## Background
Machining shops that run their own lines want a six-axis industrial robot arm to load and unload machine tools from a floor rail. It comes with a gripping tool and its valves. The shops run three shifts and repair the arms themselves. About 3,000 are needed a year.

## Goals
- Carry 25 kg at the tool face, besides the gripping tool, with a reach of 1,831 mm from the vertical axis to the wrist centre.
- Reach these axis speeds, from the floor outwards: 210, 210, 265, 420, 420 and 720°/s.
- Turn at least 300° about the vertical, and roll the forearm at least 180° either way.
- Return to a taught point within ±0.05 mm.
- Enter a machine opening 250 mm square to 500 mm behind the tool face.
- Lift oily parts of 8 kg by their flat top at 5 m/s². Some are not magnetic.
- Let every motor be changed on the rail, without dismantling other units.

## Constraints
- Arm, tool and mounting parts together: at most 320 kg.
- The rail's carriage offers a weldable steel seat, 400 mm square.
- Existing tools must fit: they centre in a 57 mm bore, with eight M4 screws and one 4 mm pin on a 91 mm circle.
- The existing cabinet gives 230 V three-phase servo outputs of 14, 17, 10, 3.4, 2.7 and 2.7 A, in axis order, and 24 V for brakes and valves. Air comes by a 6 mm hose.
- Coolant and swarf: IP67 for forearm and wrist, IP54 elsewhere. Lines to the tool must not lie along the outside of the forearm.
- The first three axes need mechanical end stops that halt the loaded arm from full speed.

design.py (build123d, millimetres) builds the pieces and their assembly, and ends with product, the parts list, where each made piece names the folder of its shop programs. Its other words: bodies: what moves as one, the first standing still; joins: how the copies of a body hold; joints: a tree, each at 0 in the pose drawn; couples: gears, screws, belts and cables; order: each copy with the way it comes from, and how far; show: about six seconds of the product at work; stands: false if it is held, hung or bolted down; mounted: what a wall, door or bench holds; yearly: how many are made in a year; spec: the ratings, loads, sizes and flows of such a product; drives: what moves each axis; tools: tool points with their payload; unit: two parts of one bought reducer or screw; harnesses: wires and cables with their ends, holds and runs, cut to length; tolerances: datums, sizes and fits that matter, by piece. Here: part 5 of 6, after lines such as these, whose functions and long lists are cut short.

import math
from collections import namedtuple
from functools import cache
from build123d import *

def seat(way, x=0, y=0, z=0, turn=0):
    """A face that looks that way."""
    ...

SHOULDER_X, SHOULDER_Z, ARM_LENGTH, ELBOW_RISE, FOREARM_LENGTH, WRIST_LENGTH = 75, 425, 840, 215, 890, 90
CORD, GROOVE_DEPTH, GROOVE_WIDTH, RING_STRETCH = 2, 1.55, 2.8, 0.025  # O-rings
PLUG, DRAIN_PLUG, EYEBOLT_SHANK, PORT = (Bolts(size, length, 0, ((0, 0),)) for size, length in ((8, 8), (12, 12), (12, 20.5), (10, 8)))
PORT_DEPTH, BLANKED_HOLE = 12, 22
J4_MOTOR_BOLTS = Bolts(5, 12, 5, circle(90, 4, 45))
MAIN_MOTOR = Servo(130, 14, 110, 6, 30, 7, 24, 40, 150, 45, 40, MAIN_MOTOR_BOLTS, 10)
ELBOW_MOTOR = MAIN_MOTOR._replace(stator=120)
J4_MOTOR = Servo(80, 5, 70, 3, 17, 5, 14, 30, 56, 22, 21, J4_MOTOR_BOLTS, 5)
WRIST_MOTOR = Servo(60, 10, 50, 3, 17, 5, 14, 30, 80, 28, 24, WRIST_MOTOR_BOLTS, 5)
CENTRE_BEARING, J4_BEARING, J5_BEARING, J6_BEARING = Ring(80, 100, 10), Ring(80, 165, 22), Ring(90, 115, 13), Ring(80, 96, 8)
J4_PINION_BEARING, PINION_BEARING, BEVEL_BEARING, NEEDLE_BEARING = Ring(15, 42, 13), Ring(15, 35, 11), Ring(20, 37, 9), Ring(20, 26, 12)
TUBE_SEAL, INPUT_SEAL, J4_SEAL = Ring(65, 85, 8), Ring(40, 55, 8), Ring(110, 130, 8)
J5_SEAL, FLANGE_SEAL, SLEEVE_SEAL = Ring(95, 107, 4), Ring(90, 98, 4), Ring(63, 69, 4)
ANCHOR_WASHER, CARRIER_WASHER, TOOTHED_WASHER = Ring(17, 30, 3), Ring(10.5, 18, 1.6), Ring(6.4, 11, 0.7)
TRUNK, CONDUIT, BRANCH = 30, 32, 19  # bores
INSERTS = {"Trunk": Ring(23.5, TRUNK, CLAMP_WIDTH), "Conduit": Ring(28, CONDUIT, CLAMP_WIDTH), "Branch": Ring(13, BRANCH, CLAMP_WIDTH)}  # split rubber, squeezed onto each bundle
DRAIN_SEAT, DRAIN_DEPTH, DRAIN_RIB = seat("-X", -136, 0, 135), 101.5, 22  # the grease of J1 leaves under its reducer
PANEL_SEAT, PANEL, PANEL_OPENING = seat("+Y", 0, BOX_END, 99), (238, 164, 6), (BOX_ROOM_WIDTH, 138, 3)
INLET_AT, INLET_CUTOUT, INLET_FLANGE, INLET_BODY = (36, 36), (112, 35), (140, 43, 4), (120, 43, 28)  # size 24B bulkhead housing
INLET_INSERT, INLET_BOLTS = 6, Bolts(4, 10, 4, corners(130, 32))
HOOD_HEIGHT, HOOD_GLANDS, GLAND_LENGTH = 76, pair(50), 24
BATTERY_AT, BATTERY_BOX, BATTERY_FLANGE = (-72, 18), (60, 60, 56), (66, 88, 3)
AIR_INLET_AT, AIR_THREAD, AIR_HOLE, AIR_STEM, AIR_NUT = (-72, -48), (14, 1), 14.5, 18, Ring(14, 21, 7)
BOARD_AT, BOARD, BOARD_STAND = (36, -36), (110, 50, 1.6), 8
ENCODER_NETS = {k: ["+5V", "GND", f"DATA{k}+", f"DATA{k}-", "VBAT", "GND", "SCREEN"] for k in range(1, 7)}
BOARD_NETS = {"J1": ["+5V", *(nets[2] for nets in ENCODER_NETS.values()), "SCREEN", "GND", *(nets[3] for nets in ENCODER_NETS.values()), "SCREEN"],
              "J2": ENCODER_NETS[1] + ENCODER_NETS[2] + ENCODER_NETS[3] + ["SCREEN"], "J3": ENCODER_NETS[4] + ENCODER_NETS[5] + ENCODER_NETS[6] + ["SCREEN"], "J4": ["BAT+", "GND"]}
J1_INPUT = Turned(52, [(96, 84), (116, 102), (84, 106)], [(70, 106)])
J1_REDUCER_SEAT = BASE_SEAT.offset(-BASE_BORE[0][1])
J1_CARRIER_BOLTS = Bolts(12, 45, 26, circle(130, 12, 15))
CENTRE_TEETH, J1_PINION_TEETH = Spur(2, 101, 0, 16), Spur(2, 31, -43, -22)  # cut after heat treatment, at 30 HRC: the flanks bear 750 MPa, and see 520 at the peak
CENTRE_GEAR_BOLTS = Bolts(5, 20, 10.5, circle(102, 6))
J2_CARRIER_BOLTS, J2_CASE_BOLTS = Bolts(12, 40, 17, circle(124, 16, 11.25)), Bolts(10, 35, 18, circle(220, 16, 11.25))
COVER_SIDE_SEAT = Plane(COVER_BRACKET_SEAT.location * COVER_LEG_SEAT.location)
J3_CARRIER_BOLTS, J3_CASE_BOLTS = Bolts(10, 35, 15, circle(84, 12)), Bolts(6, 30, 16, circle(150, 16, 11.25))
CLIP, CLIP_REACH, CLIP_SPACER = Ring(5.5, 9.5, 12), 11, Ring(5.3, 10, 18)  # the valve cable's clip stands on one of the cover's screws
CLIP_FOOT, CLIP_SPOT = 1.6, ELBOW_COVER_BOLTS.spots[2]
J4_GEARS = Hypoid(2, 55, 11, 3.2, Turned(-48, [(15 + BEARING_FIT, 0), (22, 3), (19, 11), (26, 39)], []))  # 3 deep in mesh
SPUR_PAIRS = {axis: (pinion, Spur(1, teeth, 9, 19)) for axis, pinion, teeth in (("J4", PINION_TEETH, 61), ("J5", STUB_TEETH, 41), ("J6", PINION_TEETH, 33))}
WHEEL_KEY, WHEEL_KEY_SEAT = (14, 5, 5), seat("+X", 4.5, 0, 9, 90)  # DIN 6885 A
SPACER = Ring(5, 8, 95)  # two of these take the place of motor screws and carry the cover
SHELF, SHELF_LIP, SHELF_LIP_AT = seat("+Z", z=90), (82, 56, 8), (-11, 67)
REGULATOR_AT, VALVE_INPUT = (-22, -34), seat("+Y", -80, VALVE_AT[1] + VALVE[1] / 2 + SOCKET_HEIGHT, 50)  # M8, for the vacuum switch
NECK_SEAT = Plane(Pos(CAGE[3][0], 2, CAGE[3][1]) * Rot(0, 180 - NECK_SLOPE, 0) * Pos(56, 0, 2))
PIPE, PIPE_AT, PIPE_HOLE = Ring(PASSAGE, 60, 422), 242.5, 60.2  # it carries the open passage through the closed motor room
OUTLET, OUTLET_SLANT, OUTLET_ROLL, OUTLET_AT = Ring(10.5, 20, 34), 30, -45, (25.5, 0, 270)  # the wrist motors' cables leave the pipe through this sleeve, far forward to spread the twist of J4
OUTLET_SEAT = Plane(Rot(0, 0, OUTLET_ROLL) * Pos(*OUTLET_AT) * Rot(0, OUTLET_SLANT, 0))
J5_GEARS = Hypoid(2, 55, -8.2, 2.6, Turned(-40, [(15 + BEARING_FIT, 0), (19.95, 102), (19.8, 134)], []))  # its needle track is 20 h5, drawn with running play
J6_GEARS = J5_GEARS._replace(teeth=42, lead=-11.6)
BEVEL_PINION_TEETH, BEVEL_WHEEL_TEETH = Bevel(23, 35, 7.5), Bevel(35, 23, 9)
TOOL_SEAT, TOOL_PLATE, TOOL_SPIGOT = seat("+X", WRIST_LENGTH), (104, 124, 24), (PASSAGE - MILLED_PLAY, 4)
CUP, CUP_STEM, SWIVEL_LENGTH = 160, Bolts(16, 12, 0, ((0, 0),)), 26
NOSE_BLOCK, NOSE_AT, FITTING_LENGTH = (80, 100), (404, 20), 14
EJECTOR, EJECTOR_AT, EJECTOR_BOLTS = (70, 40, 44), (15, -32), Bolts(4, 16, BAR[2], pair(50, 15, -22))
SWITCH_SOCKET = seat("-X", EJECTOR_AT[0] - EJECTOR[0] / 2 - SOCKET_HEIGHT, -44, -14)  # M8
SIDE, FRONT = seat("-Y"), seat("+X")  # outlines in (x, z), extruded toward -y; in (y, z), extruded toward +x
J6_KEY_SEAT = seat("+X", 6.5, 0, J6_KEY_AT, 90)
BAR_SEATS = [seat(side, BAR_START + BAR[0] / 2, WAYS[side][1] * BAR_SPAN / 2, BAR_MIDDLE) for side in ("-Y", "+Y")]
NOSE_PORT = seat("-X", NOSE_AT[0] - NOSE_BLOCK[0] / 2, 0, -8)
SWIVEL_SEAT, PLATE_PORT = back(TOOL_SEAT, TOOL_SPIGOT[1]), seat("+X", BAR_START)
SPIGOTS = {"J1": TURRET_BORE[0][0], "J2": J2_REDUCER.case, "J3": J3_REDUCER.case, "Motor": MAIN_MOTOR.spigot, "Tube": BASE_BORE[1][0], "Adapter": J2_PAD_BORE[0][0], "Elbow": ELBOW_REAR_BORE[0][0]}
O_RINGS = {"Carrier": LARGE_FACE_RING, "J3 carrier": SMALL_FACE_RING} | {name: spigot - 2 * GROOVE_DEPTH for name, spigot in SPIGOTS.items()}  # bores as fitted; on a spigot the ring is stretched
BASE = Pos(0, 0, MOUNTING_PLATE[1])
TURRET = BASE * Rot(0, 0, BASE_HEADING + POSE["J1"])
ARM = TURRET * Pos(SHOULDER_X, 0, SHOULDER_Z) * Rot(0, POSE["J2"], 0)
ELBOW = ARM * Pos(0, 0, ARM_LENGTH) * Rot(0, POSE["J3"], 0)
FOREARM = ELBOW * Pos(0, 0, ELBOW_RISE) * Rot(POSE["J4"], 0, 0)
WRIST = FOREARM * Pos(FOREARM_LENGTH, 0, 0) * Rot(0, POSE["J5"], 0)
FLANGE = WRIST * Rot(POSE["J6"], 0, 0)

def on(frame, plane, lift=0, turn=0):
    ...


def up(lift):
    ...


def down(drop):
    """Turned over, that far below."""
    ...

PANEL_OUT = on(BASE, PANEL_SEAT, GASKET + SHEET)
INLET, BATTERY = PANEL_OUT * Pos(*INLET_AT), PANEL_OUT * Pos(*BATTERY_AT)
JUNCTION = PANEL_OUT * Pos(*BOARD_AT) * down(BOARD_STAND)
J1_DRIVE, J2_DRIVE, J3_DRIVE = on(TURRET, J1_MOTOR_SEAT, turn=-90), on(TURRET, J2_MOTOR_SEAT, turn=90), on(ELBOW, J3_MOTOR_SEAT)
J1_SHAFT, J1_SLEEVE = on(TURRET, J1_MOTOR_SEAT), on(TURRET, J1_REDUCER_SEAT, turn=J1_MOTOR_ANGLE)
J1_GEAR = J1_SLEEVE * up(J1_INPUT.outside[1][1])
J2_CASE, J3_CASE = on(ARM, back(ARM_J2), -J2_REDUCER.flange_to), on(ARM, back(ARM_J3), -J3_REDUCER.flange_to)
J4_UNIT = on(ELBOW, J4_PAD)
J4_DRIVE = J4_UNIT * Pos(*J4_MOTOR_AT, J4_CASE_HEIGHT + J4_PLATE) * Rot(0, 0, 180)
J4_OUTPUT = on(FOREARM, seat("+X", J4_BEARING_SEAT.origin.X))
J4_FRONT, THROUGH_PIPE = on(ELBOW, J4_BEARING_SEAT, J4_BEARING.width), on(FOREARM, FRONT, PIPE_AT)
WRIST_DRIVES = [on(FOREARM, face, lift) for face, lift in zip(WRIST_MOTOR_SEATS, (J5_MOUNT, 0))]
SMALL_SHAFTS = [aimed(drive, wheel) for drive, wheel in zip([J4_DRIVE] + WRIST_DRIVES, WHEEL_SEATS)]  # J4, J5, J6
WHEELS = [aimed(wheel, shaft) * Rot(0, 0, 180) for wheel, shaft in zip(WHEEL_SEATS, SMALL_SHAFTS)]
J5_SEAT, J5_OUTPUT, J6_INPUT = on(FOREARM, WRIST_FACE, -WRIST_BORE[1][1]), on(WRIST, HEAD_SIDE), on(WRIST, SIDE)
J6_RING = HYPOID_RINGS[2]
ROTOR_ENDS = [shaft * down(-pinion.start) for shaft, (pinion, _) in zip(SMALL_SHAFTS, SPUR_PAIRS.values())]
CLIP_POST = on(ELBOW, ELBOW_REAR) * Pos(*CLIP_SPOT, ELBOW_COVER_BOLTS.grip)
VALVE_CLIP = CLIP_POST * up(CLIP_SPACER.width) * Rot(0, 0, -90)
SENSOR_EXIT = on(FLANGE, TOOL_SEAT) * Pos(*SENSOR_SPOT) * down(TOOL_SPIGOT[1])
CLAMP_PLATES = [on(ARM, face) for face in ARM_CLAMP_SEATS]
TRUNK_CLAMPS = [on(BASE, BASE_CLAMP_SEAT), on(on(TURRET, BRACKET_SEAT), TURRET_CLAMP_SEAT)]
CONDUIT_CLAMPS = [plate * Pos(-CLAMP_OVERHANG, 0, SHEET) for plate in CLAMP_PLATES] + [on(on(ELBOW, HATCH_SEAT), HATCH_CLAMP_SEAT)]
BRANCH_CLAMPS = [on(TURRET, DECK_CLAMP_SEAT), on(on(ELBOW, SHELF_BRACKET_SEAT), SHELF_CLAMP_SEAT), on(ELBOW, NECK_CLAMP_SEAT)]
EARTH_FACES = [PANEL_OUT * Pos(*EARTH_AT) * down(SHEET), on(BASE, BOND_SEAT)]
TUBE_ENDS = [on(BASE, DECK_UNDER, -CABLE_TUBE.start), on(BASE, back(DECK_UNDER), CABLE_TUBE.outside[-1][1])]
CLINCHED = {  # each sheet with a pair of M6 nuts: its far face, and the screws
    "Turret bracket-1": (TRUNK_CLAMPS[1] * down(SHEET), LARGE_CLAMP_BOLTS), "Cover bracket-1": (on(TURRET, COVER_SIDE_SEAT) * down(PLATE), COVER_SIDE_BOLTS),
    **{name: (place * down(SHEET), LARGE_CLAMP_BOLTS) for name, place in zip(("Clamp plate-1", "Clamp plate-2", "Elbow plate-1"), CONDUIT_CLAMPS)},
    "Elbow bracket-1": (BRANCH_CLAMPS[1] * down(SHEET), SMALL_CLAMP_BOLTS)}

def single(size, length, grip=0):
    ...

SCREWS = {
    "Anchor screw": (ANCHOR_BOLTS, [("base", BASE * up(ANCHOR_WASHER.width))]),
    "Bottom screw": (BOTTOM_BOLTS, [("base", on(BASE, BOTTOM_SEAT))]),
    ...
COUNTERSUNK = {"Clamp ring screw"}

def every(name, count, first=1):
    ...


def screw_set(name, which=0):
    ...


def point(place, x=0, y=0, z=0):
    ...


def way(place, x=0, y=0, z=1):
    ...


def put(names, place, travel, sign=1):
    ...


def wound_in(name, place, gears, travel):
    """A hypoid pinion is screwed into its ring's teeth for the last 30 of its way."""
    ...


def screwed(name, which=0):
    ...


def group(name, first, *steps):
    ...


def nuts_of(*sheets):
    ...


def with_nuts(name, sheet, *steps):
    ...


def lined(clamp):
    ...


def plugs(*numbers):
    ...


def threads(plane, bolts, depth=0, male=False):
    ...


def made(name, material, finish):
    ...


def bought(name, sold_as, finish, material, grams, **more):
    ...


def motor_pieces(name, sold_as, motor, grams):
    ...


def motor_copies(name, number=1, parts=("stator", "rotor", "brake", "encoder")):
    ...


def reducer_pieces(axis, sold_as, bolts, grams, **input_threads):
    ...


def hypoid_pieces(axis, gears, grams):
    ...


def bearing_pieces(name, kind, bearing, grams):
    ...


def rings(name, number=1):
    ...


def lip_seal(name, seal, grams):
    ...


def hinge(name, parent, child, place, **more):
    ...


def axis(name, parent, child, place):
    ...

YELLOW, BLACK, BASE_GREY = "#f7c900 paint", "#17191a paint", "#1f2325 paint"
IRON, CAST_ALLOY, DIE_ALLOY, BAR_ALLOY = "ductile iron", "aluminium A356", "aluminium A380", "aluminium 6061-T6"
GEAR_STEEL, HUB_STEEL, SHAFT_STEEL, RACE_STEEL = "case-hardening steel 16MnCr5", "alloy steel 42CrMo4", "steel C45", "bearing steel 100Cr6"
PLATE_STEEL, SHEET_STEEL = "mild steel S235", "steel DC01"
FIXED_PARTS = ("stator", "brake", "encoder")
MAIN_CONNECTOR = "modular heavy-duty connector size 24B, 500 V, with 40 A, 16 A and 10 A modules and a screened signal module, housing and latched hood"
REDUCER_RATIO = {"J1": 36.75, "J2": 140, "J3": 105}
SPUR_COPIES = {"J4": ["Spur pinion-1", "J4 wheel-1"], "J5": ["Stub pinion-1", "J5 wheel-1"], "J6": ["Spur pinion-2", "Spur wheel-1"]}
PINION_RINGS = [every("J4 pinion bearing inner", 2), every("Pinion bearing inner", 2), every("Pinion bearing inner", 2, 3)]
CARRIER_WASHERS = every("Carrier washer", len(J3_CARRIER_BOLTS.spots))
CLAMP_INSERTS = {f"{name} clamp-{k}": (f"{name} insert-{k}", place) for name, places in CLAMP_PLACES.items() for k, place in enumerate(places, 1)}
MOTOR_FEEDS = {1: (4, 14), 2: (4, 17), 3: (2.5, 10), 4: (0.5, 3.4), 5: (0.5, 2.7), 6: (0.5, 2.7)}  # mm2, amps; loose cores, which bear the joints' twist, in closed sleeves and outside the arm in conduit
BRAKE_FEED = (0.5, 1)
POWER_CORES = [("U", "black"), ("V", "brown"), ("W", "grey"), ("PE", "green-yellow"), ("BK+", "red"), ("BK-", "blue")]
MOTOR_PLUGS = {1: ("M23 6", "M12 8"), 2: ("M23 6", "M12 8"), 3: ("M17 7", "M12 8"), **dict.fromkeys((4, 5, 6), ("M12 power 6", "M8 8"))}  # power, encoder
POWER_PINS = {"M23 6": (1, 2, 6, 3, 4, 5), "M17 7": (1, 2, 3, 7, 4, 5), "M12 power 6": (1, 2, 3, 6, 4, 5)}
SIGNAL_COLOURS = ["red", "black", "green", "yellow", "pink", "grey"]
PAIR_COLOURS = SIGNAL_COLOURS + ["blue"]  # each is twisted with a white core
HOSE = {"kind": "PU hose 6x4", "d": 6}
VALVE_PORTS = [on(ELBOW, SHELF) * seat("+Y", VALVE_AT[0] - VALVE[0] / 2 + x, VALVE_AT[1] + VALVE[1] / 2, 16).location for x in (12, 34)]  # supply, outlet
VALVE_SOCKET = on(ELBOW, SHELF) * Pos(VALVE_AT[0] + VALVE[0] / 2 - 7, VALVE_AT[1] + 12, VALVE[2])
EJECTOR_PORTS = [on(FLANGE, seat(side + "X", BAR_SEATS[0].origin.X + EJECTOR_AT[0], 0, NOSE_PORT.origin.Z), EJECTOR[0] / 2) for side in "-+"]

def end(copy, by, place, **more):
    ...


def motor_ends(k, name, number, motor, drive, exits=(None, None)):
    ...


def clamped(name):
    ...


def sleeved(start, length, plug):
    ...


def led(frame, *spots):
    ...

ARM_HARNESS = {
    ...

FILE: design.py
    "ends": {
        "inlet": end("Connector hood-1", "heavy-duty", INLET * down(INLET_INSERT), drawn="Main connector-1", amps=40, mm2=6, after="@connector plate", fitted_in_place=True),  # its insert is screwed in from outside, and frees the plate when undone
        "earth": end("Earth stud-1", "ring M6", EARTH_FACES[0] * up(TOOTHED_WASHER.width) * Rot(0, -90, 0), row=way(EARTH_FACES[0])),
        "bond": end("Earth screw-1", "ring M6", EARTH_FACES[1] * up(TOOTHED_WASHER.width) * Rot(90, 0, 0), row=way(EARTH_FACES[1])),
        "air": end("Air inlet-1", "fitting", PANEL_OUT * Pos(*AIR_INLET_AT) * down(AIR_STEM)),
        **{name: {"board": "Junction board-1", "ref": ref, "keyed": "marked, and cut to length"} for name, ref in (("signals", "J1"), ("main axes", "J2"), ("wrist axes", "J3"))},
        **motor_ends(1, "Main motor", 1, MAIN_MOTOR, J1_DRIVE, [way(TURRET, z=-1)] * 2),
        **motor_ends(2, "Main motor", 2, MAIN_MOTOR, J2_DRIVE, [way(TURRET, -1, 0.5, 0), way(TURRET, -1, -0.3, 0)]),
        **motor_ends(3, "J3 motor", 1, ELBOW_MOTOR, J3_DRIVE),
        **motor_ends(4, "J4 motor", 1, J4_MOTOR, J4_DRIVE),
        **motor_ends(5, "Wrist motor", 1, WRIST_MOTOR, WRIST_DRIVES[0]),
        **motor_ends(6, "Wrist motor", 2, WRIST_MOTOR, WRIST_DRIVES[1]),
        **{name: end("Valve terminal-1", "fitting", place) for name, place in zip(("supply", "outlet"), VALVE_PORTS)},
        "valves": end("Valve terminal-1", "M12 8", VALVE_SOCKET, exit=way(ELBOW, 0, -1, 0)),
        "tool": end("Rotary fitting-1", "fitting", on(FLANGE, SWIVEL_SEAT, SWIVEL_LENGTH)),
        "input": end("Valve terminal-1", "M8 3", on(on(ELBOW, SHELF), VALVE_INPUT)),
        "switch": end("Ejector-1", "M8 3", on(on(FLANGE, BAR_SEATS[0]), SWITCH_SOCKET), after="@nose", fitted_in_place=True),
    },
    "holds": {
        **clamped("Trunk"), **clamped("Conduit"), **clamped("Branch"),
        "motor fork": {"at": point(ELBOW, 208, 76, 32), "along": way(ELBOW, -0.8, 0.6, -0.1), "body": "elbow"},
        "valve fork": {"at": point(ELBOW, 0, 110, 165), "along": way(ELBOW, -1, -0.1, 0.4), "body": "elbow"},
        "clip": {"by": "Cable clip-1", "at": point(VALVE_CLIP, CLIP_REACH, 0, CLIP_FOOT + CLIP.bore / 2), "along": way(VALVE_CLIP, 0, 1, 0)},
        "pipe outlet": {"by": "Outlet sleeve-1", "at": point(on(THROUGH_PIPE, OUTLET_SEAT), z=OUTLET.width - 10), "along": way(on(THROUGH_PIPE, OUTLET_SEAT))},
        "pipe tape": {"by": "tape", "on": "Through pipe-1", "at": point(FOREARM, 480, 0, (PIPE.outside + OUTLET.bore) / 2 + 0.5), "along": way(FOREARM, -1, 0, 0)},
        "tool fork": {"at": point(FLANGE, 10, 0, -4), "along": way(FLANGE, 1, 0, 0), "body": "flange"},
        "grommet": {"by": "Sensor grommet-1", "at": point(SENSOR_EXIT, z=-4), "along": way(SENSOR_EXIT), "after": "@nose"},
    },
    "runs": [
        # The service loops let the connector plate come 100 off the base
        {"via": ["inlet", 235, *led(BASE, (10, 214, 53), (-42, 180, 39), (-4, 146, 46)), "trunk1"], "cover": "braid"}, ["inlet", 200, *led(BASE, (50, 195, 70), (78, 165, 105), (92, 178, 85)), "bond"],
        ["air", 275, *led(BASE, (-78, 180, 132), (-88, 150, 95), (-45, 172, 72), (15, 160, 62)), "trunk1"],
        ["main axes", 245, *led(BASE, (-10, 180, 130), (-45, 172, 100), (-12, 190, 76), (20, 160, 62)), "trunk1"], ["wrist axes", 245, *led(BASE, (72, 185, 135), (88, 200, 92), (62, 205, 55), (32, 165, 50)), "trunk1"],
        ["inlet", 145, *led(BASE, (42, 195, 72), (42, 190, 110)), "signals"], ["inlet", 70, "earth"],
        {"via": ["trunk1", 910, *led(BASE, (16, 50, 54), (0, 4, 110), (0, 0, 300)), *led(TURRET, (-25, -9, 440), (-95, -30, 500), (-165, -56, 450)), "trunk2"], "cover": "sleeve"},
        {"via": ["trunk2", 490, *led(TURRET, (-192, -45, 290), (-232, 30, 310), (-218, 125, 315), (-125, 175, 312)), "branch1"], "cover": "sleeve"},
        sleeved("branch1", 220, "power1"), ["branch1", 270, "encoder1"], sleeved("branch1", 66, "power2"), ["branch1", 170, "encoder2"],
        {"via": ["trunk2", 760, *led(TURRET, (-172, -90, 205), (-135, -175, 135), (-85, -268, 180)), *led(ARM, (-75, -302, -165), (-103, -293, -47)), "conduit1",
                 655, *led(ARM, (-177, -275, 270), (-172, -255, 520)), "conduit2",
                 650, *led(ARM, (-68, -254, 817), (27, -289, 832)), *led(ELBOW, (115, -280, 57), (192, -213, 44), (222, -116, 22)), "conduit3"], "cover": "conduit 21"},
        {"via": ["conduit3", 97, "motor fork"], "cover": "sleeve"},
        ["conduit2", 520, *led(ARM, (-70, -205, 835)), *led(ELBOW, (50, -195, 40), (80, -140, 135)), "clip", 60, "valves"],
        sleeved("motor fork", 100, "power3"), ["motor fork", 175, "encoder3"], sleeved("motor fork", 270, "power4"), ["motor fork", 295, "encoder4"],
        {"via": ["motor fork", 115, "branch3", 170, "valve fork"], "cover": "sleeve"},
        ["valve fork", 175, "supply"], ["valve fork", 165, "outlet"], ["valve fork", 120, "input"],
        {"via": ["valve fork", 225, *led(ELBOW, (-84, 65, 205)), "branch2", 565, *led(FOREARM, (200, 6, -10), (460, 10, -12)), "pipe outlet",
                 255, *led(FOREARM, (600, 47, -12), (592, 34, 28), (540, 8, 39)), "pipe tape"], "cover": "sleeve"},
        {"via": ["pipe tape", 160, *led(FOREARM, (400, -32, 42)), "power5"], "cover": "sleeve"}, ["pipe tape", 155, *led(FOREARM, (410, -34, 30)), "encoder5"],
        {"via": ["pipe tape", 175, *led(FOREARM, (432, -12, 36), (410, -42, 12), (432, -64, -16)), "power6"], "cover": "sleeve"}, ["pipe tape", 185, *led(FOREARM, (424, -44, 2)), "encoder6"],
        {"via": ["branch2", 1080, *led(FOREARM, (200, -8, 0), (500, -8, 4), (680, 0, 0), (750, -10, -105), (850, -10, -105)), "tool fork"], "cover": "conduit 10"},
        ["tool fork", 51, "tool"], ["tool fork", 85, "grommet", 120, "switch"],
    ],
    "wires": [["PE", "inlet.58", "earth.1", "4 mm2 flex green-yellow"], ["PE", "inlet.59", "bond.1", "4 mm2 flex green-yellow"]]
             + [[net if net == "PE" else f"J{k} {net}", f"inlet.{6 * k - 6 + pin}", f"power{k}.{POWER_PINS[MOTOR_PLUGS[k][0]][pin - 1]}", f"{size} mm2 PTFE flex 600 V {colour}", amps * (net != "PE")]
                for k, feed in MOTOR_FEEDS.items() for pin, ((net, colour), (size, amps)) in enumerate(zip(POWER_CORES, [feed] * 4 + [BRAKE_FEED] * 2), 1)],
    "cables": [
        {"kind": "7x2x0.14 screened twisted-pair cable", "d": 6.5, "from": "inlet", "to": "signals",
         "cores": [[net, str(42 + pin), str(pin), colour, 0.8 if net in ("+5V", "GND") else 0.02] for pin, (net, colour) in enumerate(zip(BOARD_NETS["J1"], PAIR_COLOURS + ["bare"] + ["white"] * 7), 1)]},
        *[{"kind": "3x2x0.14 screened twisted-pair robot cable", "d": 5, "from": "main axes" if k < 4 else "wrist axes", "to": f"encoder{k}",
           "cores": [[net, str((k - 1) % 3 * len(nets) + pin), str(pin), colour, 0.13] for pin, (net, colour) in enumerate(zip(nets, SIGNAL_COLOURS + ["bare"]), 1)]} for k, nets in ENCODER_NETS.items()],
        {"kind": "8x0.14 screened robot cable", "d": 5.4, "from": "inlet", "to": "valves",
         "cores": [[f"RO{pin}" if pin < 6 else "0V", str(36 + pin), str(pin), colour, 0.08 if pin < 6 else 0.4] for pin, colour in enumerate(SIGNAL_COLOURS, 1)]
                  + [["+24V", "60", "7", "brown", 0.05], ["RI1", "61", "8", "white", 0.01]]},
        {"kind": "3x0.08 robot cable", "d": 3, "from": "input", "to": "switch", "cores": [["+24V", "1", "1", "brown", 0.05], ["0V", "3", "3", "blue", 0.05], ["RI1", "4", "4", "black", 0.01]]},  # IEC 61076-2-104
        {**HOSE, "from": "air", "to": "supply"}, {**HOSE, "from": "outlet", "to": "tool"},
    ],
}
HARNESSES = [
    ARM_HARNESS,
    {"name": "Battery lead", "after": "Battery box-1",
     "ends": {"box": end("Battery box-1", "lead", BATTERY * Pos(BATTERY_BOX[0] / 2, -20, -40) * Rot(0, 90, 0)), "board": {"board": "Junction board-1", "ref": "J4"}},
     "runs": [{"via": ["box", 65, "board"], "cover": "twisted"}], "wires": [["BAT+", "box.1", "board.1", "AWG24 red", 0.01], ["GND", "box.2", "board.2", "AWG24 black", 0.01]]},
    {"name": "Tool hose", "after": "@near bar",
     "ends": {"plate": end("Push fitting-2", "fitting", on(FLANGE, PLATE_PORT, FITTING_LENGTH)), "ejector": end("Ejector-1", "fitting", EJECTOR_PORTS[0])},
     "runs": [["plate", 116, "ejector"]], "cables": [{**HOSE, "from": "plate", "to": "ejector"}]},
    {"name": "Vacuum hose", "ends": {"ejector": end("Ejector-1", "fitting", EJECTOR_PORTS[1]), "nose": end("Push fitting-1", "fitting", on(FLANGE, NOSE_PORT, FITTING_LENGTH))},
     "runs": [["ejector", 40, "nose"]], "cables": [{**HOSE, "from": "ejector", "to": "nose"}]},
    *[{"name": f"{name} cable", "ends": {"hood": end("Connector hood-1", "lead", INLET * Pos(*spot, INLET_BODY[2] + HOOD_HEIGHT + GLAND_LENGTH)),
                                         "cabinet": {"by": "open", "at": point(INLET, spot[0], 70, 330), "out": way(INLET, z=-1)}},
       "runs": [["hood", 225, "cabinet"]], "cables": [{"kind": f"{name.lower()} connection cable", "d": across, "from": "hood", "to": "cabinet"}]}
      for name, across, spot in zip(("Power", "Signal"), (18, 14), HOOD_GLANDS)],
]

product = {
    "name": "Six-axis hollow-wrist handling robot, 25 kg, 1831 mm",
    "yearly": 3000,
    "pieces": {
        **made("Mounting plate", PLATE_STEEL, BLACK), **made("Base", IRON, BASE_GREY), **made("Turret", IRON, YELLOW), **made("Lower arm", IRON, YELLOW),
        **made("Elbow", CAST_ALLOY, YELLOW), **made("Forearm", CAST_ALLOY, YELLOW), **made("Side cover", DIE_ALLOY, YELLOW),
        **made("Wrist housing", CAST_ALLOY, BLACK), **made("Wrist head", CAST_ALLOY, BLACK), **made("Wrist cover", BAR_ALLOY, BLACK),
        **made("J4 housing", CAST_ALLOY, "aluminium"), **made("J4 motor plate", BAR_ALLOY, "aluminium"), **made("Elbow cover", BAR_ALLOY, YELLOW),
        **made("Shoulder cover", "ABS", "#f7c900 plastic"), **made("J4 motor cover", "ABS", "#17191a plastic"),
        **made("Bottom cover", SHEET_STEEL, "zinc steel"), **made("Connector plate", SHEET_STEEL, BASE_GREY), **made("Turret bracket", SHEET_STEEL, YELLOW),
        **made("Clamp plate", SHEET_STEEL, BLACK), **made("Elbow plate", SHEET_STEEL, BLACK), **made("Elbow bracket", SHEET_STEEL, "zinc steel"),
        **made("Cover bracket", PLATE_STEEL, YELLOW), **made("Neck cover", SHEET_STEEL, BLACK),
        **made("Bearing keeper", SHAFT_STEEL, "steel"), **made("J5 clamp ring", SHAFT_STEEL, "steel"), **made("Wrist gasket", "rubber NBR", "black rubber"),
        **made("Connector gasket", "rubber NBR", "black rubber"), **made("Side gasket", "rubber NBR", "black rubber"), **made("End gasket", "foam", "black rubber"),
        **made("Cable tube", SHAFT_STEEL, "steel"), **made("Liner tube", SHAFT_STEEL, "blackened steel"), **made("J4 spindle", SHAFT_STEEL, "steel"),
        **made("J5 hub", SHAFT_STEEL, "steel"), **made("J6 carrier", HUB_STEEL, "steel"), **made("Tool flange", SHAFT_STEEL, "blackened steel"),
        **made("Motor adapter", BAR_ALLOY, "aluminium"), **made("J6 retainer", BAR_ALLOY, BLACK), **made("Junction board", "FR4", "green"),
        **made("Centre gear", HUB_STEEL, "steel"), **made("J1 pinion", HUB_STEEL, "steel"), **made("Spur pinion", GEAR_STEEL, "steel"),
        **made("Spur wheel", GEAR_STEEL, "steel"), **made("Bevel pinion", GEAR_STEEL, "steel"), **made("Bevel wheel", GEAR_STEEL, "steel"),
        **made("Stub pinion", GEAR_STEEL, "steel"), **made("J4 wheel", GEAR_STEEL, "steel"), **made("J5 wheel", GEAR_STEEL, "steel"), **made("J5 motor mount", BAR_ALLOY, "aluminium"),
        **made("J4 seal ring", BAR_ALLOY, BLACK), **made("J4 seal track", SHAFT_STEEL, "blackened steel"), **made("J4 ring shim", "spring steel", "steel"), **made("Wrist ring shim", "spring steel", "steel"),
        **made("Through pipe", BAR_ALLOY, "aluminium"), **made("Outlet sleeve", "rubber NBR", "black rubber"),
        **made("Tool plate", BAR_ALLOY, "aluminium"), **made("Tool bar", BAR_ALLOY, "aluminium"),
        **made("Seal sleeve", RACE_STEEL, "steel"), **made("Root block", BAR_ALLOY, "aluminium"), **made("Nose block", BAR_ALLOY, "aluminium"),
        **motor_pieces("Main motor", "AC servo motor 230 V 2.5 kW 12 N m 17 A, shaft seal, 5000 rpm at most, 24 V brake, absolute encoder", MAIN_MOTOR, 11500),
        **motor_pieces("J3 motor", "AC servo motor 230 V 1.4 kW 7 N m 10 A, 5000 rpm at most, 24 V brake, absolute encoder", ELBOW_MOTOR, 8500),
        **motor_pieces("J4 motor", "AC servo motor 230 V 750 W 2.4 N m 3.4 A, shaft seal, 5000 rpm at most, 24 V brake, absolute encoder", J4_MOTOR, 2700),
        **motor_pieces("Wrist motor", "AC servo motor 230 V 600 W 1.9 N m 2.7 A, IP67, shaft seal, 5000 rpm at most, 24 V brake, absolute encoder", WRIST_MOTOR, 1900),
        **reducer_pieces("J1", "hollow cycloidal reducer size 120C, 36.75:1, 1176 N m, with main bearings for a tilt of 3920 N m", J1_CARRIER_BOLTS, (10000, 10000, 1500),
                         threads=threads(Plane.XY.offset(J1_INPUT.outside[1][1]), CENTRE_GEAR_BOLTS)),
        **reducer_pieces("J2", "cycloidal reducer size 160, 140:1, 1600 N m, with main bearings", J2_CARRIER_BOLTS, (8000, 13500, 600)),
        **reducer_pieces("J3", "cycloidal reducer size 50, 105:1, 490 N m, with main bearings", J3_CARRIER_BOLTS, (2600, 4000, 400)),
        **hypoid_pieces("J4", J4_GEARS, (1300, 175)), **hypoid_pieces("J5", J5_GEARS, (480, 360)), **hypoid_pieces("J6", J6_GEARS, (480, 360)),
        **bought("Pair shim", "ground shim ring 28 x 35 x 0.5", "steel", "steel", 1.3), **bought("Bevel shim", "ground shim ring 20 x 25 x 0.5", "steel", "steel", 0.7),
        **bought("J2 window cap", "sealing cap 130 x 12, NBR on a steel cup", "black rubber", "rubber NBR", 120), **bought("J3 window cap", "sealing cap 90 x 8, NBR on a steel cup", "black rubber", "rubber NBR", 55),
        **bearing_pieces("Centre bearing", "ball bearing 6816,", CENTRE_BEARING, 150), **bearing_pieces("J4 bearing", "crossed roller bearing RU124,", J4_BEARING, 2600),
        **bearing_pieces("J5 bearing", "crossed roller bearing SX011818,", J5_BEARING, 400), **bearing_pieces("J6 bearing", "crossed roller bearing", J6_BEARING, 120),
        **bearing_pieces("Pinion bearing", "angular contact ball bearing 7202 B, matched for pairs,", PINION_BEARING, 45), **bearing_pieces("Bevel bearing", "angular contact ball bearing 7904 A5,", BEVEL_BEARING, 37),
        **bearing_pieces("J4 pinion bearing", "angular contact ball bearing 7302 B,", J4_PINION_BEARING, 80), **bought("Needle bearing", "drawn cup needle bearing HK2012", "steel", "steel", 14),
        **bought("Pinion spacer", "ground bearing spacer 15 x 21 x 4", "steel", "steel", 5), **bought("Bevel spacer", "ground bearing spacer 20 x 24 x 9", "steel", "steel", 9),
        **lip_seal("Tube seal", TUBE_SEAL, 30), **lip_seal("Input seal", INPUT_SEAL, 15), **lip_seal("J4 seal", J4_SEAL, 60),
        **lip_seal("J5 seal", J5_SEAL, 10), **lip_seal("Flange seal", FLANGE_SEAL, 11), **lip_seal("Sleeve seal", SLEEVE_SEAL, 4),
        **{f"{name} O-ring": {"bought": f"ORING {round(bore / (1 + RING_STRETCH * (name in SPIGOTS)))}x{CORD}"} for name, bore in O_RINGS.items()},
        **bought("Main connector", MAIN_CONNECTOR, "#a9adb0 paint", "aluminium", 380),
        **bought("Connector hood", MAIN_CONNECTOR, "#a9adb0 paint", "aluminium", 450),
        **bought("Battery box", "panel battery box 4 x LR14 with lid", "black plastic", "ABS", 70), **bought("Battery lid", "panel battery box 4 x LR14 with lid", "black plastic", "ABS", 20),
        **bought("Backup cell", "alkaline cell LR14 1.5 V", "#30343a paint", "steel", 67),
        **bought("Air inlet", "bulkhead push-in union 6 mm, M14x1", "brass", "brass", 35, threads=[{"male": True, "d": AIR_THREAD[0], "pitch": AIR_THREAD[1], "from": [0, 0, 0], "to": [0, 0, -AIR_STEM]}]),
        **bought("J1 buffer", "stop buffer 36 x 25, urethane on a hardened steel pin of 25", "black rubber", "steel", 140),
        **bought("J2 buffer", "stop buffer 50 x 28, urethane on a hardened steel pin of 30", "black rubber", "steel", 210),
        **bought("Blanking plug", f"blanking plug {BLANKED_HOLE} mm", "black rubber", "rubber NBR", 5),
        **bought("Eyebolt", "eyebolt DIN 580 M12, 340 kg", "zinc steel", "steel", 180, threads=threads(Plane.XY, EYEBOLT_SHANK, EYEBOLT_SHANK.length, True)),
        **bought("Trunk clamp", f"hinged cable clamp {TRUNK} mm", "black plastic", "PA6-GF30", 20), **bought("Conduit clamp", f"hinged conduit clamp {CONDUIT} mm", "black plastic", "PA6-GF30", 20),
        **bought("Branch clamp", f"hinged cable clamp {BRANCH} mm", "black plastic", "PA6-GF30", 12),
        **{f"{name} insert": {"bought": f"split clamp insert {ring.bore} x {ring.outside} x {ring.width}", "finish": "black rubber", "material": "rubber NBR", "grams": 4} for name, ring in INSERTS.items()},
        **bought("Edge bush", "edge bush for a 58 mm bore", "black rubber", "rubber NBR", 9),
        **bought("Sensor grommet", "split cable grommet 12 x 3", "black rubber", "rubber NBR", 2),
        **bought("Cable clip", "rubber-lined P-clip DIN 3016, 6 x 12", "zinc steel", "steel", 5), **bought("Clip spacer", "spacer sleeve 5.3 x 10 x 18", "zinc steel", "steel", 8),
        **bought("Valve terminal", "pneumatic valve terminal 24 V, five valves, with regulator and gauge", "#c9ccd0 paint", "aluminium", 1400),
        **bought("Ejector", "vacuum ejector with silencers, non-return valve and 24 V vacuum switch, 6 mm push-in ports", "#3a3d40 plastic", "aluminium", 190, threads=threads(Plane.XY, EJECTOR_BOLTS)),
        **bought("Push fitting", "push-in fitting 6 mm, M10x1.5", "nickel", "brass", 12, threads=threads(Plane.XY, PORT, PORT.length, True)),
        **bought("Rotary fitting", "ball-bearing rotary push-in fitting 6 mm, M10x1.5", "nickel", "brass", 40, threads=threads(Plane.XY, PORT, PORT.length, True)),  # it keeps the turns of J6 out of the hose; one piece
        **bought("Suction cup", f"flat suction cup {CUP} mm with a tread for oily parts, on an M16 stem", "black rubber", "aluminium", 300, threads=threads(Plane.XY, CUP_STEM, CUP_STEM.length, True)),
        **bought("Pinion washer", "hardened washer DIN 6340 M10", "steel", "steel", 16), **bought("Bevel washer", "hardened washer DIN 6340 M8", "steel", "steel", 11),
        **bought("Gear washer", "hardened shaft-end washer 6.4 x 22 x 3", "steel", "steel", 8), **bought("Rotor washer", "hardened shaft-end washer 5.3 x 20 x 3", "steel", "steel", 7),
        **bought("Carrier washer", "hardened washer 10.5 x 18 x 1.6, 300 HV", "blackened steel", "steel", 2), **bought("Earth washer", "toothed washer DIN 6798 A 6.4", "zinc steel", "steel", 0.4),
        **bought("Cover bush", "flanged compression limiter 6.2 x 8 x 3", "blackened steel", "steel", 1.5),
        **bought("Cover spacer", "hexagon spacer M5 x 95, male and female", "zinc steel", "steel", 41,
                 threads=threads(Plane.XY, single(SPACER.bore, 0), J4_MOTOR_BOLTS.length, True) + threads(Plane.XY.offset(SPACER.width), single(SPACER.bore, 0), 2 * SPACER.bore)),
        **bought("Bevel key", "parallel key DIN 6885 A 6x6x20", "steel", "steel", 5), **bought("Wheel key", "parallel key DIN 6885 A 5x5x14", "steel", "steel", 2.5),
        "Anchor washer": {"bought": "ISO7089 M16"}, "Standoff": {"bought": f"STANDOFF M3x{BOARD_STAND}"},
        "Grease plug": {"bought": "ISO4026 M8x8"}, "Drain plug": {"bought": "ISO4026 M12x12"},
        "Clinch nut": {"bought": "CLINCH M6"}, "Panel nut": {"bought": "CLINCH M4"}, "Air inlet nut": {"bought": "ISO4035 M14x1"},
        "Earth stud": {"bought": "STUD M6x12"}, "Earth nut": {"bought": "ISO4032 M6"}, "Cover washer": {"bought": "ISO7089 M5"},
        "Base dowel": {"bought": "ISO2338 8x35"}, "Wrist dowel": {"bought": "ISO2338 6x16"}, "Bar dowel": {"bought": "ISO2338 6x16"}, "Flange pin": {"bought": "ISO2338 4x12"}, "J4 dowel": {"bought": "ISO2338 4x12"},
        **{name: {"bought": f"{'ISO10642' if name in COUNTERSUNK else 'ISO4762'} M{bolts.size}x{bolts.length}", "finish": "blackened steel"} for name, (bolts, _) in SCREWS.items()},
    },
    "bodies": {body: names + [screw for name, (_, sets) in SCREWS.items() for k, (owner, _) in enumerate(sets) if owner == body for screw in screw_set(name, k)] for body, names in {
        "base": ["Base-1"],
        "turret": ["Turret-1", "J1 reducer case-1", "J1 O-ring-1", "Centre bearing outer-1", "Tube seal-1", *motor_copies("Main motor", 1, FIXED_PARTS), *motor_copies("Main motor", 2, FIXED_PARTS),
                   *every("Motor O-ring", 2), "J1 buffer-1", *every("Eyebolt", 3), "Grease plug-11", "Trunk insert-2", "Branch insert-1", "Turret bracket-1", "Shoulder cover-1", "Motor adapter-1", "Adapter O-ring-1", "Input seal-1", "J2 reducer carrier-1",
                   "Carrier O-ring-2", *every("Grease plug", 2, 5), "Trunk clamp-2", "Branch clamp-1", "Cover bracket-1", *every("Cover bush", 4), *nuts_of("Turret bracket-1", "Cover bracket-1")],
        "lower arm": ["Lower arm-1", "J2 reducer case-1", "J2 O-ring-1", "J3 reducer case-1", "J3 O-ring-1", "J2 buffer-1", *every("Grease plug", 4), *every("Clamp plate", 2), *every("Conduit clamp", 2),
                      *every("Conduit insert", 2), "J2 window cap-1", "J3 window cap-1", *nuts_of(*every("Clamp plate", 2))],
        "elbow": ["Elbow-1", "J3 reducer carrier-1", *motor_copies("J3 motor", 1, FIXED_PARTS), "Motor O-ring-3", "Input seal-2", "Elbow plate-1", "Elbow bracket-1", "Valve terminal-1", "Elbow cover-1",
                  "Elbow O-ring-1", "Tube seal-2", "J4 seal-1", "J4 bearing outer-1", "J4 housing-1", "J4 motor plate-1", *motor_copies("J4 motor", 1, FIXED_PARTS), "J4 motor cover-1",
                  *every("J4 pinion bearing outer", 2), *every("J4 dowel", 2), *every("Grease plug", 2, 7), "Blanking plug-1", "Conduit clamp-3", "Branch clamp-2", "Branch clamp-3", "J3 carrier O-ring-1", "Neck cover-1",
                  *every("Cover spacer", 2), *every("Cover washer", 2), *CARRIER_WASHERS, "Conduit insert-3", "Branch insert-2", "Branch insert-3", *nuts_of("Elbow plate-1", "Elbow bracket-1"),
                  "J4 seal ring-1", "Clip spacer-1", "Cable clip-1", *every("Grease plug", 2, 12)],
        "forearm": ["Forearm-1", "J4 bearing inner-1", "J4 spindle-1", "Liner tube-1", "J4 hypoid ring-1", "Side cover-1", *motor_copies("Wrist motor", 1, FIXED_PARTS), *motor_copies("Wrist motor", 2, FIXED_PARTS),
                    "J5 motor mount-1", *every("Wrist dowel", 2), "Wrist housing-1", *every("Needle bearing", 2), *every("Pinion bearing outer", 4), *every("Bearing keeper", 2), "J5 seal-1", "J5 bearing outer-1",
                    "J5 clamp ring-1", "Wrist gasket-1", "Wrist cover-1", *every("Grease plug", 2, 9), "Side gasket-1", "End gasket-1", "Through pipe-1", "Outlet sleeve-1",
                    "J4 seal track-1", "J4 ring shim-1", *every("Pair shim", 2)],
        "wrist": ["Wrist head-1", "Seal sleeve-1", "J5 hub-1", "J5 bearing inner-1", "J5 hypoid ring-1", "Wrist ring shim-1", *every("Bevel bearing outer", 2), "Sleeve seal-1", "J6 bearing outer-1", "J6 retainer-1", "Flange seal-1"],
        "flange": ["Tool flange-1", "Bevel wheel-1", "J6 bearing inner-1", "Flange pin-1", "Tool plate-1", "Root block-1", "Nose block-1", *every("Tool bar", 2), *every("Bar dowel", 8), "Ejector-1",
                   *every("Push fitting", 2), "Rotary fitting-1", "Suction cup-1", "Sensor grommet-1"],
        "centre gear": ["Centre gear-1", "J1 reducer input-1", "Centre bearing inner-1"],
        "J1 rotor": ["Main motor rotor-1", "J1 pinion-1", "Pinion washer-1"],
        "J2 rotor": ["Main motor rotor-2", "J2 reducer input-1"],
        "J3 rotor": ["J3 motor rotor-1", "J3 reducer input-1"],
        "J4 rotor": ["J4 motor rotor-1", "Spur pinion-1", "Rotor washer-1"],
        "J5 rotor": ["Wrist motor rotor-1", "Stub pinion-1"],
        "J6 rotor": ["Wrist motor rotor-2", "Spur pinion-2", "Rotor washer-2"],
        **{f"J{k + 3} pinion": [f"J{k + 3} hypoid pinion-1", SPUR_COPIES[f"J{k + 3}"][1], f"Wheel key-{k}", f"Gear washer-{k}", *inner] + ["Pinion spacer-1"] * (k == 1) for k, inner in enumerate(PINION_RINGS, 1)},
        "bevel shaft": ["Bevel pinion-1", "Bevel key-1", "J6 carrier-1", "J6 hypoid ring-1", "Bevel washer-1", "Bevel spacer-1", "Bevel shim-1", "Wrist ring shim-2", *every("Bevel bearing inner", 2)],
    }.items()},
    "joins": [[a, b, "press"] for a, b in [  # the paired bearings' outer rings slide into H7 seats, and the crossed rollers' rings are clamped
        *[(name, "Connector plate-1") for name in every("Standoff", 4) + every("Panel nut", 8) + ["Earth stud-1"]], *[(nut, sheet) for sheet in CLINCHED for nut in nuts_of(sheet)],  # clinched
        ("Centre bearing inner-1", "Centre gear-1"), ("Centre bearing outer-1", "Turret-1"), ("Tube seal-1", "Turret-1"), ("Tube seal-2", "Elbow cover-1"),
        ("Input seal-1", "Motor adapter-1"), ("Input seal-2", "Elbow-1"), ("J4 seal-1", "J4 seal ring-1"), ("Blanking plug-1", "Elbow-1"), ("Blanking plug-2", "Connector plate-1"), ("Liner tube-1", "J4 spindle-1"),
        *[(name, f"J{k} hypoid pinion-1") for k, inner in enumerate(PINION_RINGS, 4) for name in inner],
        *[(name, "Wrist housing-1") for name in every("Needle bearing", 2) + ["J5 seal-1"]], *[(name, "Bevel pinion-1") for name in every("Bevel bearing inner", 2)],
        ("Sleeve seal-1", "Wrist head-1"), ("Seal sleeve-1", "Wrist head-1"), ("Flange seal-1", "J6 retainer-1"),
        *[(dowel, "Forearm-1") for dowel in every("Wrist dowel", 2)], ("Flange pin-1", "Tool flange-1"),  # dowels are m6 in H7, drawn at one size
        *[(dowel, "J4 housing-1") for dowel in every("J4 dowel", 2)], *zip(every("Bar dowel", 8), (["Root block-1"] * 2 + ["Nose block-1"] * 2) * 2),
        *[(dowel, "Mounting plate-1") for dowel in every("Base dowel", 2)],
        *[(bush, "Cable tube-1") for bush in every("Edge bush", 2)], ("Sensor grommet-1", "Tool plate-1"), ("J2 window cap-1", "Lower arm-1"), ("J3 window cap-1", "Lower arm-1")]]
             + [["Through pipe-1", "Forearm-1", "glue"], ["Outlet sleeve-1", "Through pipe-1", "glue"]]  # the adhesive also seals the motor room
             + [[insert, clamp, "clamp"] for clamp, (insert, _) in CLAMP_INSERTS.items()] + [["End gasket-1", "Forearm-1", "glue"]],  # self-adhesive
    "joints": [
        axis("J1", "base", "turret", on(BASE, J1_REDUCER_SEAT)),
        axis("J2", "turret", "lower arm", on(ARM, seat("+Y"))),
        axis("J3", "lower arm", "elbow", on(ELBOW, seat("+Y"))),
        axis("J4", "elbow", "forearm", J4_OUTPUT),
        axis("J5", "forearm", "wrist", on(WRIST, seat("+Y"))),
        axis("J6", "wrist", "flange", on(FLANGE, TOOL_SEAT)),
        hinge("centre gear", "turret", "centre gear", J1_GEAR),
        hinge("J1 rotor", "turret", "J1 rotor", J1_SHAFT), hinge("J2 rotor", "turret", "J2 rotor", J2_DRIVE), hinge("J3 rotor", "elbow", "J3 rotor", J3_DRIVE),
        *[hinge(f"J{k} {kind}", "elbow" if k == 4 else "forearm", f"J{k} {kind}", place) for kind, places in (("pinion", WHEELS), ("rotor", SMALL_SHAFTS)) for k, place in enumerate(places, 4)],
        hinge("bevel shaft", "wrist", "bevel shaft", J5_OUTPUT),
    ],
    "couples": [
        {"follows": "centre gear", "drive": "J1", "ratio": REDUCER_RATIO["J1"], "between": ["J1 reducer input-1", "J1 reducer carrier-1"], "unit": True},
        {"follows": "J1 rotor", "drive": "centre gear", "ratio": -CENTRE_TEETH.teeth / J1_PINION_TEETH.teeth, "between": ["J1 pinion-1", "Centre gear-1"]},
        {"follows": "J2 rotor", "drive": "J2", "ratio": -REDUCER_RATIO["J2"], "between": ["J2 reducer input-1", "J2 reducer case-1"], "unit": True},
        {"follows": "J3 rotor", "drive": "J3", "ratio": REDUCER_RATIO["J3"], "between": ["J3 reducer input-1", "J3 reducer carrier-1"], "unit": True},
        {"follows": "bevel shaft", "drive": "J6", "ratio": -BEVEL_WHEEL_TEETH.teeth / BEVEL_PINION_TEETH.teeth, "between": ["Bevel pinion-1", "Bevel wheel-1"]},
        # J6's hypoid ring runs on J5's axis, so that its motor also turns with J5 to keep the flange still; the couples leave that share out
        *[{"follows": f"{name} pinion", "drive": drive, "ratio": -gears.teeth / gears.starts, "between": [f"{name} hypoid pinion-1", f"{name} hypoid ring-1"]}
          for name, drive, gears in (("J4", "J4", J4_GEARS), ("J5", "J5", J5_GEARS), ("J6", "bevel shaft", J6_GEARS))],
        *[{"follows": f"{name} rotor", "drive": f"{name} pinion", "ratio": -wheel.teeth / pinion.teeth, "between": SPUR_COPIES[name]} for name, (pinion, wheel) in SPUR_PAIRS.items()],
    ],

    "drives": [  # the lesser of the reducer's rating and motor x ratio x efficiency: 0.85 through a cycloidal stage, 0.68 through a two-start hypoid at a friction of 0.08
        {"joint": "J1", "by": ["Main motor stator-1", "Main motor rotor-1"], "rated": 980, "peak": 2450, "speed": 210, "brake": True},  # at the 14 A of its amplifier
        {"joint": "J2", "by": ["Main motor stator-2", "Main motor rotor-2"], "rated": 1420, "peak": 4000, "speed": 210, "brake": True},
        {"joint": "J3", "by": ["J3 motor stator-1", "J3 motor rotor-1"], "rated": 490, "peak": 1225, "speed": 265, "brake": True},  # with 25 kg at full reach the controller holds J2 and J3 to 250 degrees/s2, which asks 1100
        {"joint": "J4", "by": ["J4 motor stator-1", "J4 motor rotor-1"], "rated": 100, "peak": 300, "speed": 420, "brake": True},
        {"joint": "J5", "by": ["Wrist motor stator-1", "Wrist motor rotor-1"], "rated": 80, "peak": 240, "speed": 420, "brake": True},
        {"joint": "J6", "by": ["Wrist motor stator-2", "Wrist motor rotor-2"], "rated": 50, "peak": 95, "speed": 720, "brake": True, "with": "J5"},  # its peak is what the bevel shaft's bearings bear
    ],
    "tools": [{"on": "Tool flange-1", "at": point(FLANGE, WRIST_LENGTH), "payload_kg": 25}],
    "harnesses": HARNESSES,
    "order": [
        {"put": ["Base-1"]}, put("Drain plug-1", on(BASE, DRAIN_SEAT), 30), *[lined(clamp) for clamp in CLAMP_INSERTS],
        group("J1 reducer", ["J1 reducer case-1", "J1 reducer carrier-1", "J1 reducer input-1"], put("J1 O-ring-1", BASE, 40), put("Centre gear-1", BASE, 20), screwed("Centre gear screw"),
              put(rings("Centre bearing"), BASE, 20)),
        group("turret", "Turret-1", put("Tube seal-1", BASE, 70, -1), put("@J1 reducer", BASE, 90, -1), screwed("J1 case screw"), put("J1 buffer-1", BASE, 80, -1), screwed("J1 buffer screw"), put(every("Eyebolt", 3), BASE, 24),
              screwed("Blanking screw"), screwed("Blanking screw", 1), *plugs(5, 6), put("Carrier O-ring-1", BASE, 5, -1)),
        group("cable tube", "Cable tube-1", put("Tube O-ring-1", BASE, 180)),
        put("@turret", BASE, 90), screwed("J1 carrier screw"), put("@cable tube", BASE, 300, -1), screwed("Tube screw"), *[put(f"Edge bush-{k}", mouth, 12) for k, mouth in enumerate(TUBE_ENDS, 1)],
        group("J1 motor", motor_copies("Main motor"), put("Motor O-ring-1", J1_DRIVE, 50, -1), put("J1 pinion-1", J1_DRIVE, 40, -1), put("Pinion washer-1", J1_DRIVE, 10, -1), screwed("Main shaft screw")),
        put("@J1 motor", J1_DRIVE, 80), screwed("J1 motor screw"),
        group("J2 reducer", ["J2 reducer case-1", "J2 reducer carrier-1"], put("J2 O-ring-1", J2_CASE, 30), put("Carrier O-ring-2", J2_CASE, 5, -1)),
        group("J3 reducer", ["J3 reducer case-1", "J3 reducer carrier-1"], put("J3 O-ring-1", J3_CASE, 30), put("J3 carrier O-ring-1", J3_CASE, 5, -1)),
        group("lower arm", "Lower arm-1", put("J2 window cap-1", J2_CASE, 50, -1), put("J3 window cap-1", J3_CASE, 40, -1),
              put("@J2 reducer", J2_CASE, 50, -1), screwed("J2 case screw"), put("@J3 reducer", J3_CASE, 70, -1), screwed("J3 case screw"),
              put("J2 buffer-1", J2_DRIVE, 30), screwed("J2 buffer screw"), *plugs(1, 2, 3, 4)),
        put("@lower arm", J2_CASE, 90), screwed("J2 carrier screw"),
        group("adapter", "Motor adapter-1", put("Adapter O-ring-1", J2_DRIVE, 12, -1), put("Input seal-1", J2_DRIVE, 20), *plugs(11)),
        put("@adapter", J2_DRIVE, 14), screwed("Adapter screw"),
        group("J2 motor", motor_copies("Main motor", 2), put("Motor O-ring-2", J2_DRIVE, 50, -1), put("J2 reducer input-1", J2_DRIVE, 40, -1), screwed("Main shaft screw", 1)),
        put("@branch clamp-1", BRANCH_CLAMPS[0], 30), screwed("Small clamp screw"),
        with_nuts("cover bracket", "Cover bracket-1"), put("@cover bracket", BASE, 30), screwed("Cover bracket screw"),
        put("@J2 motor", J2_DRIVE, 170), screwed("Main motor screw"),
        group("J4 spindle", "J4 spindle-1", put("Liner tube-1", J4_OUTPUT, 70, -1)),
        group("J4 seal ring", "J4 seal ring-1", put("J4 seal-1", J4_OUTPUT, 12)),
        group("elbow", "Elbow-1", put("Input seal-2", J3_DRIVE, 90), put(rings("J4 bearing"), J4_OUTPUT, 20), put("J4 seal track-1", J4_OUTPUT, 12), put("@J4 seal ring", J4_OUTPUT, 22), screwed("J4 bearing screw"), *plugs(7, 12, 13),
              put("Blanking plug-1", J3_DRIVE, 10, -1), put("Neck cover-1", on(ELBOW, NECK_SEAT), 10), screwed("Neck cover screw"), put("@branch clamp-3", J3_DRIVE, 50), screwed("Small clamp screw", 2)),
        put("@elbow", J3_DRIVE, 40), put(CARRIER_WASHERS, J3_DRIVE, 30), screwed("J3 carrier screw"),
        group("J3 motor", motor_copies("J3 motor"), put("Motor O-ring-3", J3_DRIVE, 50, -1), put("J3 reducer input-1", J3_DRIVE, 40, -1), screwed("Main shaft screw", 2)),
        put("@J3 motor", J3_DRIVE, 180), screwed("Main motor screw", 1),
        *[group(f"{name} motor", names, put(f"Spur pinion-{k}", shaft_end, 30), put(f"Rotor washer-{k}", shaft_end, 5), screwed("Rotor screw", k - 1))
          for k, name, names, shaft_end in ((1, "J4", motor_copies("J4 motor"), ROTOR_ENDS[0]), (2, "J6", motor_copies("Wrist motor", 2), ROTOR_ENDS[2]))],
        group("J5 motor", motor_copies("Wrist motor"), put("Stub pinion-1", ROTOR_ENDS[1], 30), screwed("Stub screw"), put("J5 motor mount-1", ROTOR_ENDS[1], 70)),
        group("forearm", "Forearm-1", put(every("Wrist dowel", 2), J4_OUTPUT, 12), put("Through pipe-1", J4_OUTPUT, PIPE.width + 5), put("Outlet sleeve-1", on(THROUGH_PIPE, OUTLET_SEAT), 30),
              *[{"put": names, "path": [[travel * v for v in way(FOREARM, -1, 0, 0)], [90 * v for v in way(FOREARM, 0, -1, 0)]]}  # the screws pass behind the motors
                for names, travel in ((["@J6 motor"], 44), (screw_set("Wrist motor screw"), 175), (["@J5 motor"], 40), (screw_set("J5 motor screw"), 175))]),
        put("@J4 spindle", J4_OUTPUT, 170, -1), put("J4 ring shim-1", J4_OUTPUT, 110, -1), put("J4 hypoid ring-1", J4_OUTPUT, 110, -1), put("@forearm", J4_OUTPUT, 40), screwed("Forearm screw"),
        group("elbow cover", "Elbow cover-1", put("Elbow O-ring-1", J4_OUTPUT, 10), put("Tube seal-2", J4_OUTPUT, 12, -1), *plugs(8)),
        put("@elbow cover", J4_OUTPUT, 25, -1), screwed("Elbow cover screw"), put("Clip spacer-1", CLIP_POST, 5), put("Cable clip-1", CLIP_POST, 5), screwed("Clip screw"),
        group("J4 drive", "J4 housing-1", put(every("J4 dowel", 2), J4_UNIT, 10), put(rings("J4 pinion bearing"), J4_UNIT, 50), put("Pinion spacer-1", J4_UNIT, 20, -1),
              put(rings("J4 pinion bearing", 2), J4_UNIT, 16, -1), put("J4 hypoid pinion-1", J4_UNIT, 50, -1),
              {"put": ["Wheel key-1"], "path": [[4 * v for v in way(WHEELS[0], 1, 0, 0)], [40 * v for v in way(J4_UNIT)]]},
              put("J4 wheel-1", J4_UNIT, 40), put("Gear washer-1", J4_UNIT, 20), screwed("Gear screw")),
        wound_in("@J4 drive", J4_UNIT, J4_GEARS, 70), put("J4 motor plate-1", J4_UNIT, 20), screwed("J4 housing screw"), put("@J4 motor", J4_UNIT, 50), screwed("J4 motor screw"),
        put(every("Cover spacer", 2), J4_UNIT, 100),
        group("J6 gear", "Bevel wheel-1", put(rings("J6 bearing"), on(WRIST, FRONT), 12)),
        group("J6 retainer", "J6 retainer-1", put("Flange seal-1", on(WRIST, FRONT), 10)),
        group("head", "Wrist head-1", put("Seal sleeve-1", J5_OUTPUT, 10), put("Sleeve seal-1", on(WRIST, FRONT), 60), put("@J6 gear", on(WRIST, FRONT), 50), put("@J6 retainer", on(WRIST, FRONT), 10), screwed("Retainer screw"),
              put("Tool flange-1", on(WRIST, FRONT), 75), screwed("Flange screw"), put("Flange pin-1", on(WRIST, FRONT), 10)),
        group("J5 hub", "J5 hub-1", put(rings("Bevel bearing"), J5_OUTPUT, 10, -1), put("Bevel spacer-1", J5_OUTPUT, 20), put(rings("Bevel bearing", 2), J5_OUTPUT, 10),
              put("Bevel shim-1", J5_OUTPUT, 5, -1), put("Bevel pinion-1", J5_OUTPUT, 55, -1), put("Bevel key-1", on(J6_INPUT, J6_KEY_SEAT), 8)),
        group("J6 ring", "J6 carrier-1", put("Wrist ring shim-2", J6_RING, 40), put("J6 hypoid ring-1", J6_RING, 40), screwed("J6 ring screw")),
        *[group(f"J{k + 4} pinion", f"J{k + 4} hypoid pinion-1", put(rings("Pinion bearing", 2 * k), WHEELS[k], 45), put(rings("Pinion bearing", 2 * k - 1), WHEELS[k], 35),
                put(f"Wheel key-{k + 1}", on(WHEELS[k], WHEEL_KEY_SEAT), 8)) for k in (1, 2)],
        group("wrist", "Wrist housing-1", put(every("Needle bearing", 2), WHEELS[1], 160), put("J5 seal-1", J5_SEAT, 10, -1), put(rings("J5 bearing"), J5_SEAT, 66), put("J5 clamp ring-1", J5_SEAT, 55),
              screwed("Clamp ring screw"), put("@J5 hub", J5_SEAT, 90), put("@head", J5_SEAT, 40, -1), put("Wrist ring shim-1", J5_SEAT, 50), put("J5 hypoid ring-1", J5_SEAT, 50), screwed("J5 ring screw"),
              put(every("Pair shim", 2), WHEELS[1], 55), wound_in("@J5 pinion", WHEELS[1], J5_GEARS, 190), put("@J6 pinion", WHEELS[2], 190), put(every("Bearing keeper", 2), WHEELS[1], 32), screwed("Keeper screw"), screwed("Keeper screw", 1),
              put(["J5 wheel-1", "Spur wheel-1"], WHEELS[1], 32), put(every("Gear washer", 2, 2), WHEELS[1], 12), screwed("Gear screw", 1), screwed("Gear screw", 2),
              put("@J6 ring", J5_SEAT, 45), put("Bevel washer-1", J5_SEAT, 20), screwed("Bevel shaft screw"), put("Wrist gasket-1", J5_SEAT, 10), put("Wrist cover-1", J5_SEAT, 10), screwed("Wrist cover screw"),
              *plugs(9, 10)),
        put("@wrist", J4_OUTPUT, 30), *[put(screw_set("Wrist screw")[side::2], J4_OUTPUT, 27) for side in (0, 1)],
        put("@trunk clamp-1", on(BASE, PANEL_SEAT), 115), screwed("Large clamp screw"),
        with_nuts("turret bracket", "Turret bracket-1", put("@trunk clamp-2", TRUNK_CLAMPS[1], 20), screwed("Large clamp screw", 1)),
        put("@turret bracket", BASE, 40), screwed("Bracket screw"),
        *[step for k, face in enumerate(CLAMP_PLATES, 1) for step in (
            with_nuts(f"clamp plate {k}", f"Clamp plate-{k}"), put(f"@clamp plate {k}", face, 20), screwed("Post screw", k - 1), put(f"@conduit clamp-{k}", face, 20), screwed("Large clamp screw", k + 1))],
        with_nuts("elbow plate", "Elbow plate-1"),
        put("@elbow plate", CONDUIT_CLAMPS[2], 20), screwed("Elbow plate screw"), put("@conduit clamp-3", CONDUIT_CLAMPS[2], 10), screwed("Large clamp screw", 4),
        with_nuts("elbow bracket", "Elbow bracket-1", put("@branch clamp-2", BRANCH_CLAMPS[1], 20), screwed("Small clamp screw", 1)),
        put("Valve terminal-1", ELBOW, 40), {"put": screw_set("Valve screw"), "path": [[40 * v for v in way(ELBOW)], [60 * v for v in way(ELBOW, 0, -1, 0)]]},
        put("@elbow bracket", ELBOW, 40), screwed("Bracket screw", 1),
        group("connector plate", "Connector plate-1", put(every("Standoff", 4) + ["Earth stud-1"], PANEL_OUT, 14), put(every("Panel nut", 8), JUNCTION, 5), put("Earth washer-1", JUNCTION, 12), put("Earth nut-1", JUNCTION, 12),
              put("Blanking plug-2", PANEL_OUT, 10), put("Air inlet-1", PANEL_OUT, 22), put("Air inlet nut-1", JUNCTION, 18), put("Junction board-1", JUNCTION, 10), screwed("Board screw"),
              put(["Main connector-1", "Connector hood-1"], PANEL_OUT, 12), screwed("Connector screw"), put("Battery box-1", PANEL_OUT, 60), screwed("Battery box screw"),
              put(every("Backup cell", 4), PANEL_OUT, 55), put("Battery lid-1", PANEL_OUT, 10), screwed("Battery screw")),
        put("Earth washer-2", PANEL_OUT, 10), screwed("Earth screw"), put("Connector gasket-1", PANEL_OUT, 10),
        put("@connector plate", PANEL_OUT, 60), screwed("Plate screw"), put("Bottom cover-1", BASE, 15, -1), screwed("Bottom screw"),
        put("Side gasket-1", J5_SEAT, 45), put("End gasket-1", J4_OUTPUT, 5, -1),
        put("Side cover-1", J5_SEAT, 45), screwed("Side cover screw"), put("J4 motor cover-1", J4_UNIT, 140), put(every("Cover washer", 2), J4_UNIT, 5), screwed("J4 cover screw"),
        put("Shoulder cover-1", on(TURRET, FRONT), 230), put(every("Cover bush", 2), on(TURRET, FRONT), 6), screwed("Shoulder cover screw"),
        put(every("Cover bush", 2, 3), on(TURRET, COVER_SIDE_SEAT), 6), screwed("Cover side screw"),
